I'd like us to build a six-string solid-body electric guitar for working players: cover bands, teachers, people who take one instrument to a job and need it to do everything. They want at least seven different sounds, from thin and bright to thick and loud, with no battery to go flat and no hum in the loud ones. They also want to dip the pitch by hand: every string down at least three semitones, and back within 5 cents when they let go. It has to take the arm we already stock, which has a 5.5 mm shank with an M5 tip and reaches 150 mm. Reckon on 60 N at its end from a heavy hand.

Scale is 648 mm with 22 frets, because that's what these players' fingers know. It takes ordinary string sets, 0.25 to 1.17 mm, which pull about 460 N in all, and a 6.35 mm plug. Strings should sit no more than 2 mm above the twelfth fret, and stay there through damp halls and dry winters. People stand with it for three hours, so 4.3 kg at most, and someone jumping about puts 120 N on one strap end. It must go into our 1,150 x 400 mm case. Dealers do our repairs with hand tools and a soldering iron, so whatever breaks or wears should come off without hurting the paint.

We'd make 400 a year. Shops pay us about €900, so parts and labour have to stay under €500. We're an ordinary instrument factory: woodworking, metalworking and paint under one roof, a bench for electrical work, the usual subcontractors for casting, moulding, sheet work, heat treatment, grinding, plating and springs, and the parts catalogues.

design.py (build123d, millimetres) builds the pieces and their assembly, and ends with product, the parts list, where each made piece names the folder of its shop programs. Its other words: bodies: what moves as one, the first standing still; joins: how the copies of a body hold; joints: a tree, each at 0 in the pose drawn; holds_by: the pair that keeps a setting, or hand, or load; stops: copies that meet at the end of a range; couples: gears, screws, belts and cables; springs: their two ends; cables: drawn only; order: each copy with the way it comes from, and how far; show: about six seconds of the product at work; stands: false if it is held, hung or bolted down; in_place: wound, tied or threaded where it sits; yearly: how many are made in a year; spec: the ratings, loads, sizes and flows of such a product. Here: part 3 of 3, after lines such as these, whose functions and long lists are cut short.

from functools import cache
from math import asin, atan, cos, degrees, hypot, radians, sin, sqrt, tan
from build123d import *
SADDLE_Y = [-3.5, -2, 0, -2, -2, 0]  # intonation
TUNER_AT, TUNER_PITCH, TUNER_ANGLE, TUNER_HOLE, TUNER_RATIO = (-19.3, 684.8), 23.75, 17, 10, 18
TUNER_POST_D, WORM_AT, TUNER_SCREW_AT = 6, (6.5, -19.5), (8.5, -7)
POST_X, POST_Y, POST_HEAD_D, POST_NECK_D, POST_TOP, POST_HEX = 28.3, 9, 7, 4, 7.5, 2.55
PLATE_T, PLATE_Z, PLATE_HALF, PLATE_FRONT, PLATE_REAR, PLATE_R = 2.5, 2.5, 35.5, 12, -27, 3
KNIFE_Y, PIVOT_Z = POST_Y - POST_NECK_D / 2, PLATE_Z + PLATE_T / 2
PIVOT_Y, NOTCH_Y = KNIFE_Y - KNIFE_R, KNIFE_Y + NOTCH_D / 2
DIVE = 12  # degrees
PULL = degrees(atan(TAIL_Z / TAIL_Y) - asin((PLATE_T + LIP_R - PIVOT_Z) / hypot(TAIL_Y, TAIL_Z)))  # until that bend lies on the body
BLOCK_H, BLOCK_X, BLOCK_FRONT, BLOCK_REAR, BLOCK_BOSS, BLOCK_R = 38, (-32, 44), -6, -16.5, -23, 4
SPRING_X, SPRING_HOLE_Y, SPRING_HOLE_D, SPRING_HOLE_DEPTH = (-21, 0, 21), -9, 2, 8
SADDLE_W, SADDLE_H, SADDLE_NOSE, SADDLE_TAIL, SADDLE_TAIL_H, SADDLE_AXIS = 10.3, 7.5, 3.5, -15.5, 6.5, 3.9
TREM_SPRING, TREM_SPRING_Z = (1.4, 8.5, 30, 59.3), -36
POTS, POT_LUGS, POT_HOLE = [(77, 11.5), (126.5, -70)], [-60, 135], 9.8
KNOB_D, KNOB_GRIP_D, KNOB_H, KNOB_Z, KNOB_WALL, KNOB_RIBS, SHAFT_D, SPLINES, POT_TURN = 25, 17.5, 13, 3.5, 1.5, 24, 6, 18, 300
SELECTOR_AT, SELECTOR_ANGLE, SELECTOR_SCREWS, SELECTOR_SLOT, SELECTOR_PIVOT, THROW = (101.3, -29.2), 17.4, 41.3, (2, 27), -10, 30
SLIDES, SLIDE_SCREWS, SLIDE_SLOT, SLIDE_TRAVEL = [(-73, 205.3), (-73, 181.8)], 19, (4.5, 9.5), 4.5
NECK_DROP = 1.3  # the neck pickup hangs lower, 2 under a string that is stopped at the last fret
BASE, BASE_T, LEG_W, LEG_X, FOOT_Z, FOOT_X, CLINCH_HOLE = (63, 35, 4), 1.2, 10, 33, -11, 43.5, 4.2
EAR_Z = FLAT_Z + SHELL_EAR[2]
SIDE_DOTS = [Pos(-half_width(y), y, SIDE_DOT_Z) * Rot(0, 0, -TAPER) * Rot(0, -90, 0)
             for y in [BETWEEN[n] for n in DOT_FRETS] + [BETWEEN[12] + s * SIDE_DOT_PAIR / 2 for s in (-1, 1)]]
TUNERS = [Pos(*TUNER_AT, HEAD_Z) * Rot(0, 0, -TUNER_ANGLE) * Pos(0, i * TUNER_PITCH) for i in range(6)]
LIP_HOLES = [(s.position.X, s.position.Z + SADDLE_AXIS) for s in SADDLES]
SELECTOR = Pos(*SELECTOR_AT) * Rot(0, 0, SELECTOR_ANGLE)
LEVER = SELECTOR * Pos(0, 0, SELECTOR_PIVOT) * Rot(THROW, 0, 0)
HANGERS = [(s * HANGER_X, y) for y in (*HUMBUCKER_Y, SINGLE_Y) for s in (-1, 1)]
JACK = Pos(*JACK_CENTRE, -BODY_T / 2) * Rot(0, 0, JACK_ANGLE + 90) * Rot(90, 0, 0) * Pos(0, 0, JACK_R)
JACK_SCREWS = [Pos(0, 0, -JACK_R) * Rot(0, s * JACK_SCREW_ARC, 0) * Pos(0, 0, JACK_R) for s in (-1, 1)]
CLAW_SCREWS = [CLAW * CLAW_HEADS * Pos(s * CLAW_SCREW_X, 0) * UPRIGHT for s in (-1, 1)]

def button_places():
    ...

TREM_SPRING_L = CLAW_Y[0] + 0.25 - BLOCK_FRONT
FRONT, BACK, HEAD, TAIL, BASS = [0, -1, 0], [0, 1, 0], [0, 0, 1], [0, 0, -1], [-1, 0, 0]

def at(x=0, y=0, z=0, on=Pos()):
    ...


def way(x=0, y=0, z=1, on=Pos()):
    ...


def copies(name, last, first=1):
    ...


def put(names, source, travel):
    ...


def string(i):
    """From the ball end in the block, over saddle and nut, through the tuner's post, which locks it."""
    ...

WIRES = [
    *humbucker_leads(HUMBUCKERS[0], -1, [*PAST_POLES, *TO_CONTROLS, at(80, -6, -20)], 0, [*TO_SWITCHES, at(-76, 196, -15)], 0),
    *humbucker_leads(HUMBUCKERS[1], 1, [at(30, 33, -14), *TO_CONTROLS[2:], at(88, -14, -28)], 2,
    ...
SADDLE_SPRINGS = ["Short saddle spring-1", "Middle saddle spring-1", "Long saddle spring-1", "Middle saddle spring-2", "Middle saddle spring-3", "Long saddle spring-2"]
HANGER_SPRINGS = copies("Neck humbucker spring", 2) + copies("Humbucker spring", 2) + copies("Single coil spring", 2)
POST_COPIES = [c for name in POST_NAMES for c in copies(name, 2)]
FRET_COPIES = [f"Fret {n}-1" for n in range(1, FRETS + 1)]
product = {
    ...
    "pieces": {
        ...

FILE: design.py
        **{name: {"bought": size, "finish": "chrome"} for name, size in {
            "Neck screw": "WOOD 4.2x45", "Strap screw": "WOOD 3.5x25", "Pickguard screw": "WOOD 3x12", "Cover screw": "WOOD 3x12",
            "Claw screw": "TAPPING 4.2x45", "Jack screw": "TAPPING 2.9x13", "Tuner screw": "TAPPING 2.2x9.5", "Bobbin screw": "TAPPING 2.2x9.5",
            "Block screw": "ISO10642 M3x10", "Height screw": "ISO4026 M3x8", "Tension screw": "ISO4026 M3x3", "Length screw": "ISO7045 M3x16",
            "Pickup screw": "ISO7045 M2.5x20", "Selector screw": "ISO7045 M3x6", "Switch screw": "ISO7045 M2x5"}.items()},
    },

    "bodies": {
        "guitar": ["Body-1"],
        "bridge": ["Bridge plate-1", "Block-1", "Arm socket-1", "Arm sleeve-1", "Tension screw-1", *copies("Block screw", 3), *copies("Saddle", 6),
                   *copies("Height screw", 12), *copies("Length screw", 6), *copies("Ball end", 6), *SADDLE_SPRINGS],
        "volume knob": ["Potentiometer shaft-1", "Knob-1"],
        "tone knob": ["Potentiometer shaft-2", "Knob-2"],
        "lever": ["Selector lever-1", "Selector tip-1"],
        **{f"slider {i}": [f"Slider-{i}"] for i in (1, 2)},
        **{f"key {i}": [f"Tuner key-{i}"] for i in range(1, 7)},
        **{f"post {i}": [c] for i, c in enumerate(POST_COPIES, 1)},
    },
    "joins": [
        *[[c, "Neck-1", "glue"] for c in ("Fingerboard-1", "Filler strip-1")],
        *[[c, "Fingerboard-1", "glue"] for c in ("String nut-1", *copies("Face dot", 10), *copies("Side dot", 10))],  # the string nut by a single spot
        *[[c, "Fingerboard-1", "glue"] for c in FRET_COPIES],  # pressed in on their barbs, then sealed with thin cyanoacrylate
        ["Screening foil-1", "Pickguard-1", "glue"],  # self-adhesive
        *[[c, "Body-1", "press"] for c in copies("Bushing", 2)],  # knurled
        *[[c, f"Slug bobbin-{k // 6 + 1}", "press"] for k, c in enumerate(copies("Slug", 12))],
        *[[c, f"Pickup base-{k // 2 + 1}", "press"] for k, c in enumerate(copies("Foot nut", 4))],
        *[[c, plate, "press"] for c in copies("Rod magnet", 6) for plate in ("Bottom flatwork-1", "Top flatwork-1")],
        *[[c, "Bottom flatwork-1", "stake"] for c in copies("Eyelet", 2)],
        *[[f"{bar_name}-{i}", f"Pickup base-{i}", "glue"] for bar_name in ("Bar magnet", "Spacer") for i in (1, 2)],  # clamped by the bobbins and set in potting wax
        *[[f"Humbucker coil-{2 * i - k}", f"{former}-{i}", "linked"] for i in (1, 2) for k, former in enumerate(("Screw bobbin", "Slug bobbin"))],
        *[[f"Coil tape-{i}", f"Slug bobbin-{i}", "glue"] for i in (1, 2)],
        ["Magnet tape-1", "Rod magnet-1", "glue"],  # stuck round all six magnets
        ["Single coil-1", "Magnet tape-1", "tie"],
        *[[f"Knob-{i}", f"Potentiometer shaft-{i}", "press"] for i in (1, 2)],  # the knurled shaft is split and springs against the bore; drawn solid
        ["Selector tip-1", "Selector lever-1", "press"],
        ["Capacitor-1", "Potentiometer-2", "solder"],  # by its two leads, which stand among the cables
    ],
    # Rod nut, posts, claw, saddle and pickup screws are set with a tool and stay by the friction of the load on them; drawn as set, with no joints
    "joints": [
        # the knife edges rock in the posts' grooves; a hand works it by the arm, strings and springs bring it back to 0
        {"name": "tremolo", "type": "hinge", "on": "guitar", "moves": "bridge", "at": at(0, PIVOT_Y, PIVOT_Z), "axis": BASS, "range": [-PULL, DIVE], "holds_by": "hand"},
        *[{"name": name, "type": "hinge", "on": "guitar", "moves": f"{name} knob", "at": at(*POTS[k]), "axis": FRONT, "range": [0, POT_TURN],
           "holds_by": [f"Potentiometer-{k + 1}", f"Potentiometer shaft-{k + 1}"]} for k, name in enumerate(("volume", "tone"))],
        {"name": "selector", "type": "hinge", "on": "guitar", "moves": "lever", "at": at(on=LEVER), "axis": way(-1, 0, 0, SELECTOR), "range": [0, 2 * THROW],
         "holds_by": ["Selector-1", "Selector lever-1"]},
        *[{"name": f"coil split {i}", "type": "slide", "on": "guitar", "moves": f"slider {i}", "at": at(*p), "axis": TAIL, "range": [0, SLIDE_TRAVEL],
           "holds_by": [f"Slide switch-{i}", f"Slider-{i}"]} for i, p in enumerate(SLIDES, 1)],
        *[{"name": f"tune {i}", "type": "hinge", "on": "guitar", "moves": f"key {i}", "at": at(0, *WORM_AT, t), "axis": way(-1, 0, 0, t),
           "holds_by": [f"Tuner housing-{i}", f"Tuner key-{i}"]} for i, t in enumerate(TUNERS, 1)],
        *[{"name": f"wind {i}", "type": "hinge", "on": "guitar", "moves": f"post {i}", "at": at(on=t), "axis": FRONT} for i, t in enumerate(TUNERS, 1)],
    ],
    "stops": [{"joint": "tremolo", "at": -PULL, "between": ["Bridge plate-1", "Body-1"]}, {"joint": "tremolo", "at": DIVE, "between": ["Block-1", "Body-1"]}],
    "couples": [{"follows": f"wind {i}", "drive": f"tune {i}", "ratio": -1 / TUNER_RATIO, "between": [c, f"Tuner key-{i}"]} for i, c in enumerate(POST_COPIES, 1)],
    "springs": [
        # each hooks into a hole in the block's foot and round a finger of the claw; the hooks are not drawn
        *[{"copy": f"Tremolo spring-{i}", "from": ["bridge", at(x, BLOCK_FRONT, TREM_SPRING_Z)], "to": ["guitar", at(x, BLOCK_FRONT + TREM_SPRING_L, TREM_SPRING_Z)]}
          for i, x in enumerate(SPRING_X, 1)],
        *[{"copy": name, "from": ["guitar", at(*p, z)], "to": ["guitar", at(*p)]} for name, p, z in zip(HANGER_SPRINGS, HANGERS, [FOOT_Z - NECK_DROP] * 2 + [FOOT_Z] * 2 + [EAR_Z] * 2)],
        *[{"copy": name, "from": ["bridge", at(x, PLATE_REAR + PLATE_T, z)], "to": ["bridge", at(x, y + SADDLE_TAIL, z)]}
          for name, (x, z), y in zip(SADDLE_SPRINGS, LIP_HOLES, SADDLE_Y)],
    ],
    "cables": [*[string(i) for i in range(6)], *WIRES],
    "order": [
        {"put": ["Body-1"]},
        {"group": "neck", "steps": [
            {"put": ["Neck-1"]},
            {"group": "rod", "steps": [{"put": ["Truss rod-1"]}, put("Rod anchor-1", TAIL, 10), put("Rod washer-1", HEAD, 20), put("Rod nut-1", HEAD, 15)]},
            put("@rod", FRONT, 20), put("Filler strip-1", FRONT, 10), put("Fingerboard-1", FRONT, 10),
            put(copies("Face dot", 10), FRONT, 5), put(copies("Side dot", 10), way(on=SIDE_DOTS[0]), 5), put(FRET_COPIES, FRONT, 5), put("String nut-1", FRONT, 8),
            *[put([f"Tuner housing-{i}", c, f"Tuner key-{i}"], BACK, 30) for i, c in enumerate(POST_COPIES, 1)],
            put(copies("Tuner washer", 6), FRONT, 15), put(copies("Tuner bush", 6), FRONT, 25), put(copies("Tuner screw", 6), BACK, 25)]},
        put(copies("Bushing", 2), FRONT, 25),
        *[put(f"{part}-{i}", way(on=place), 30) for i, place in enumerate(button_places(), 1) for part in ("Felt", "Strap button", "Strap screw")],
        put("Claw-1", BACK, 25), {"put": copies("Claw screw", 2), "path": [list(Vector(way(on=CLAW_SCREWS[0])) * 47), [0, 20, 0]]},
        {"group": "jack", "steps": [{"put": ["Jack plate-1"]}, *[put(c, way(0, 0, -1, JACK), 10) for c in ("Lock washer-3", "Jack-1")], put("Jack nut-1", way(on=JACK), 10)]},
        put("@jack", way(on=JACK), 35), *[put(f"Jack screw-{i}", way(on=JACK * place), 15) for i, place in enumerate(JACK_SCREWS, 1)],
        {"group": "guard", "steps": [
            {"put": ["Pickguard-1"]}, put("Screening foil-1", BACK, 5),
            *[step for i in (1, 2) for step in (
                {"group": f"humbucker {i}", "steps": [
                    {"put": [f"Pickup base-{i}"]}, put(copies("Foot nut", 2 * i, 2 * i - 1), BACK, 5),
                    *[put(f"{part}-{i}", FRONT, 10) for part in ("Keeper", "Bar magnet", "Spacer")],
                    {"group": f"slug coil {i}", "steps": [{"put": [f"Slug bobbin-{i}"]}, {"put": [f"Humbucker coil-{2 * i - 1}"], "in_place": "wound"},
                                                          put(copies("Slug", 6 * i, 6 * i - 5), FRONT, 15)]},
                    {"group": f"screw coil {i}", "steps": [{"put": [f"Screw bobbin-{i}"]}, {"put": [f"Humbucker coil-{2 * i}"], "in_place": "wound"}]},
                    put(f"@slug coil {i}", FRONT, 10), put(f"@screw coil {i}", FRONT, 10), put(copies("Bobbin screw", 4 * i, 4 * i - 3), BACK, 15),
                    put(copies("Pole screw", 6 * i, 6 * i - 5), FRONT, 25), {"put": [f"Coil tape-{i}"], "in_place": "wound"}]},
                put(HANGER_SPRINGS[2 * i - 2:2 * i], BACK, 10), put(f"@humbucker {i}", BACK, 25), put(copies("Pickup screw", 2 * i, 2 * i - 1), FRONT, 25))],
            {"group": "single coil", "steps": [{"put": ["Bottom flatwork-1"]}, put(copies("Eyelet", 2), FRONT, 8), put(copies("Rod magnet", 6), FRONT, 10), put("Top flatwork-1", FRONT, 10),
                                               *[{"put": [c], "in_place": "wound"} for c in ("Magnet tape-1", "Single coil-1")], put("Pickup cover-1", FRONT, 20)]},
            put(HANGER_SPRINGS[4:], BACK, 10), put("@single coil", BACK, 20), put(copies("Pickup screw", 6, 5), FRONT, 25),
            put(copies("Lock washer", 2), BACK, 5), *[put([f"Potentiometer-{i}", f"Potentiometer shaft-{i}"], BACK, 20) for i in (1, 2)],
            put(copies("Potentiometer nut", 2), FRONT, 20), put(copies("Knob", 2), FRONT, 15), put("Capacitor-1", BACK, 10),
            {"put": ["Selector-1", "Selector lever-1"], "from": way(0, 0, -1, LEVER), "travel": 30}, put(copies("Selector screw", 2), FRONT, 8),
            put("Selector tip-1", way(on=LEVER), 15),
            *[put([f"Slide switch-{i}", f"Slider-{i}"], BACK, 10) for i in (1, 2)], put(copies("Switch screw", 4), FRONT, 8)]},
        put("@guard", FRONT, 40), put(copies("Pickguard screw", 13), FRONT, 15),
        put("@neck", FRONT, 25), put("Neck plate-1", BACK, 10), put(copies("Neck screw", 4), BACK, 50), put(copies("Post", 2), FRONT, 20),
        {"group": "tremolo", "steps": [
            {"put": ["Block-1"]}, put("Arm sleeve-1", FRONT, 20), put("Tension screw-1", TAIL, 6),
            put("Bridge plate-1", FRONT, 10), put(copies("Block screw", 3), FRONT, 15), put("Arm socket-1", FRONT, 20),
            *[put(c, FRONT, 15) for c in copies("Saddle", 6)], put(copies("Height screw", 12), FRONT, 12), put(SADDLE_SPRINGS, FRONT, 12), put(copies("Length screw", 6), TAIL, 20)]},
        {"put": ["@tremolo"], "path": [[0, 0, -2], [0, -50, 0]]},
        put(copies("Tremolo spring", 3), BACK, 20), put(copies("Ball end", 6), BACK, 25), put("Rear cover-1", BACK, 10), put(copies("Cover screw", 6), BACK, 15),
    ],
    "show": [{"move": {"tune 1": 360, "tune 4": -360}, "seconds": 1.3}, {"move": {"selector": 2 * THROW, "coil split 1": SLIDE_TRAVEL}, "seconds": 0.8},
             {"move": {"volume": 200, "tone": 150}, "seconds": 1}, {"move": {"tremolo": DIVE}, "seconds": 1},
             {"move": {"tremolo": -PULL}, "seconds": 1}, {"move": {"tremolo": 0}, "seconds": 0.6}],
    "stands": False,
    "spec": {"size": [335, None, 1010], "grams": 3700, "mates": [["Block-1", "M5"]],
             "loads": [{"on": "Strap button-1", "newtons": 120, "way": HEAD}, {"on": "Tuner post-2", "newtons": 90, "way": TAIL},
                       {"on": "Post-1", "newtons": 340, "way": HEAD, "at": at(-POST_X, KNIFE_Y, PIVOT_Z)}]},
}
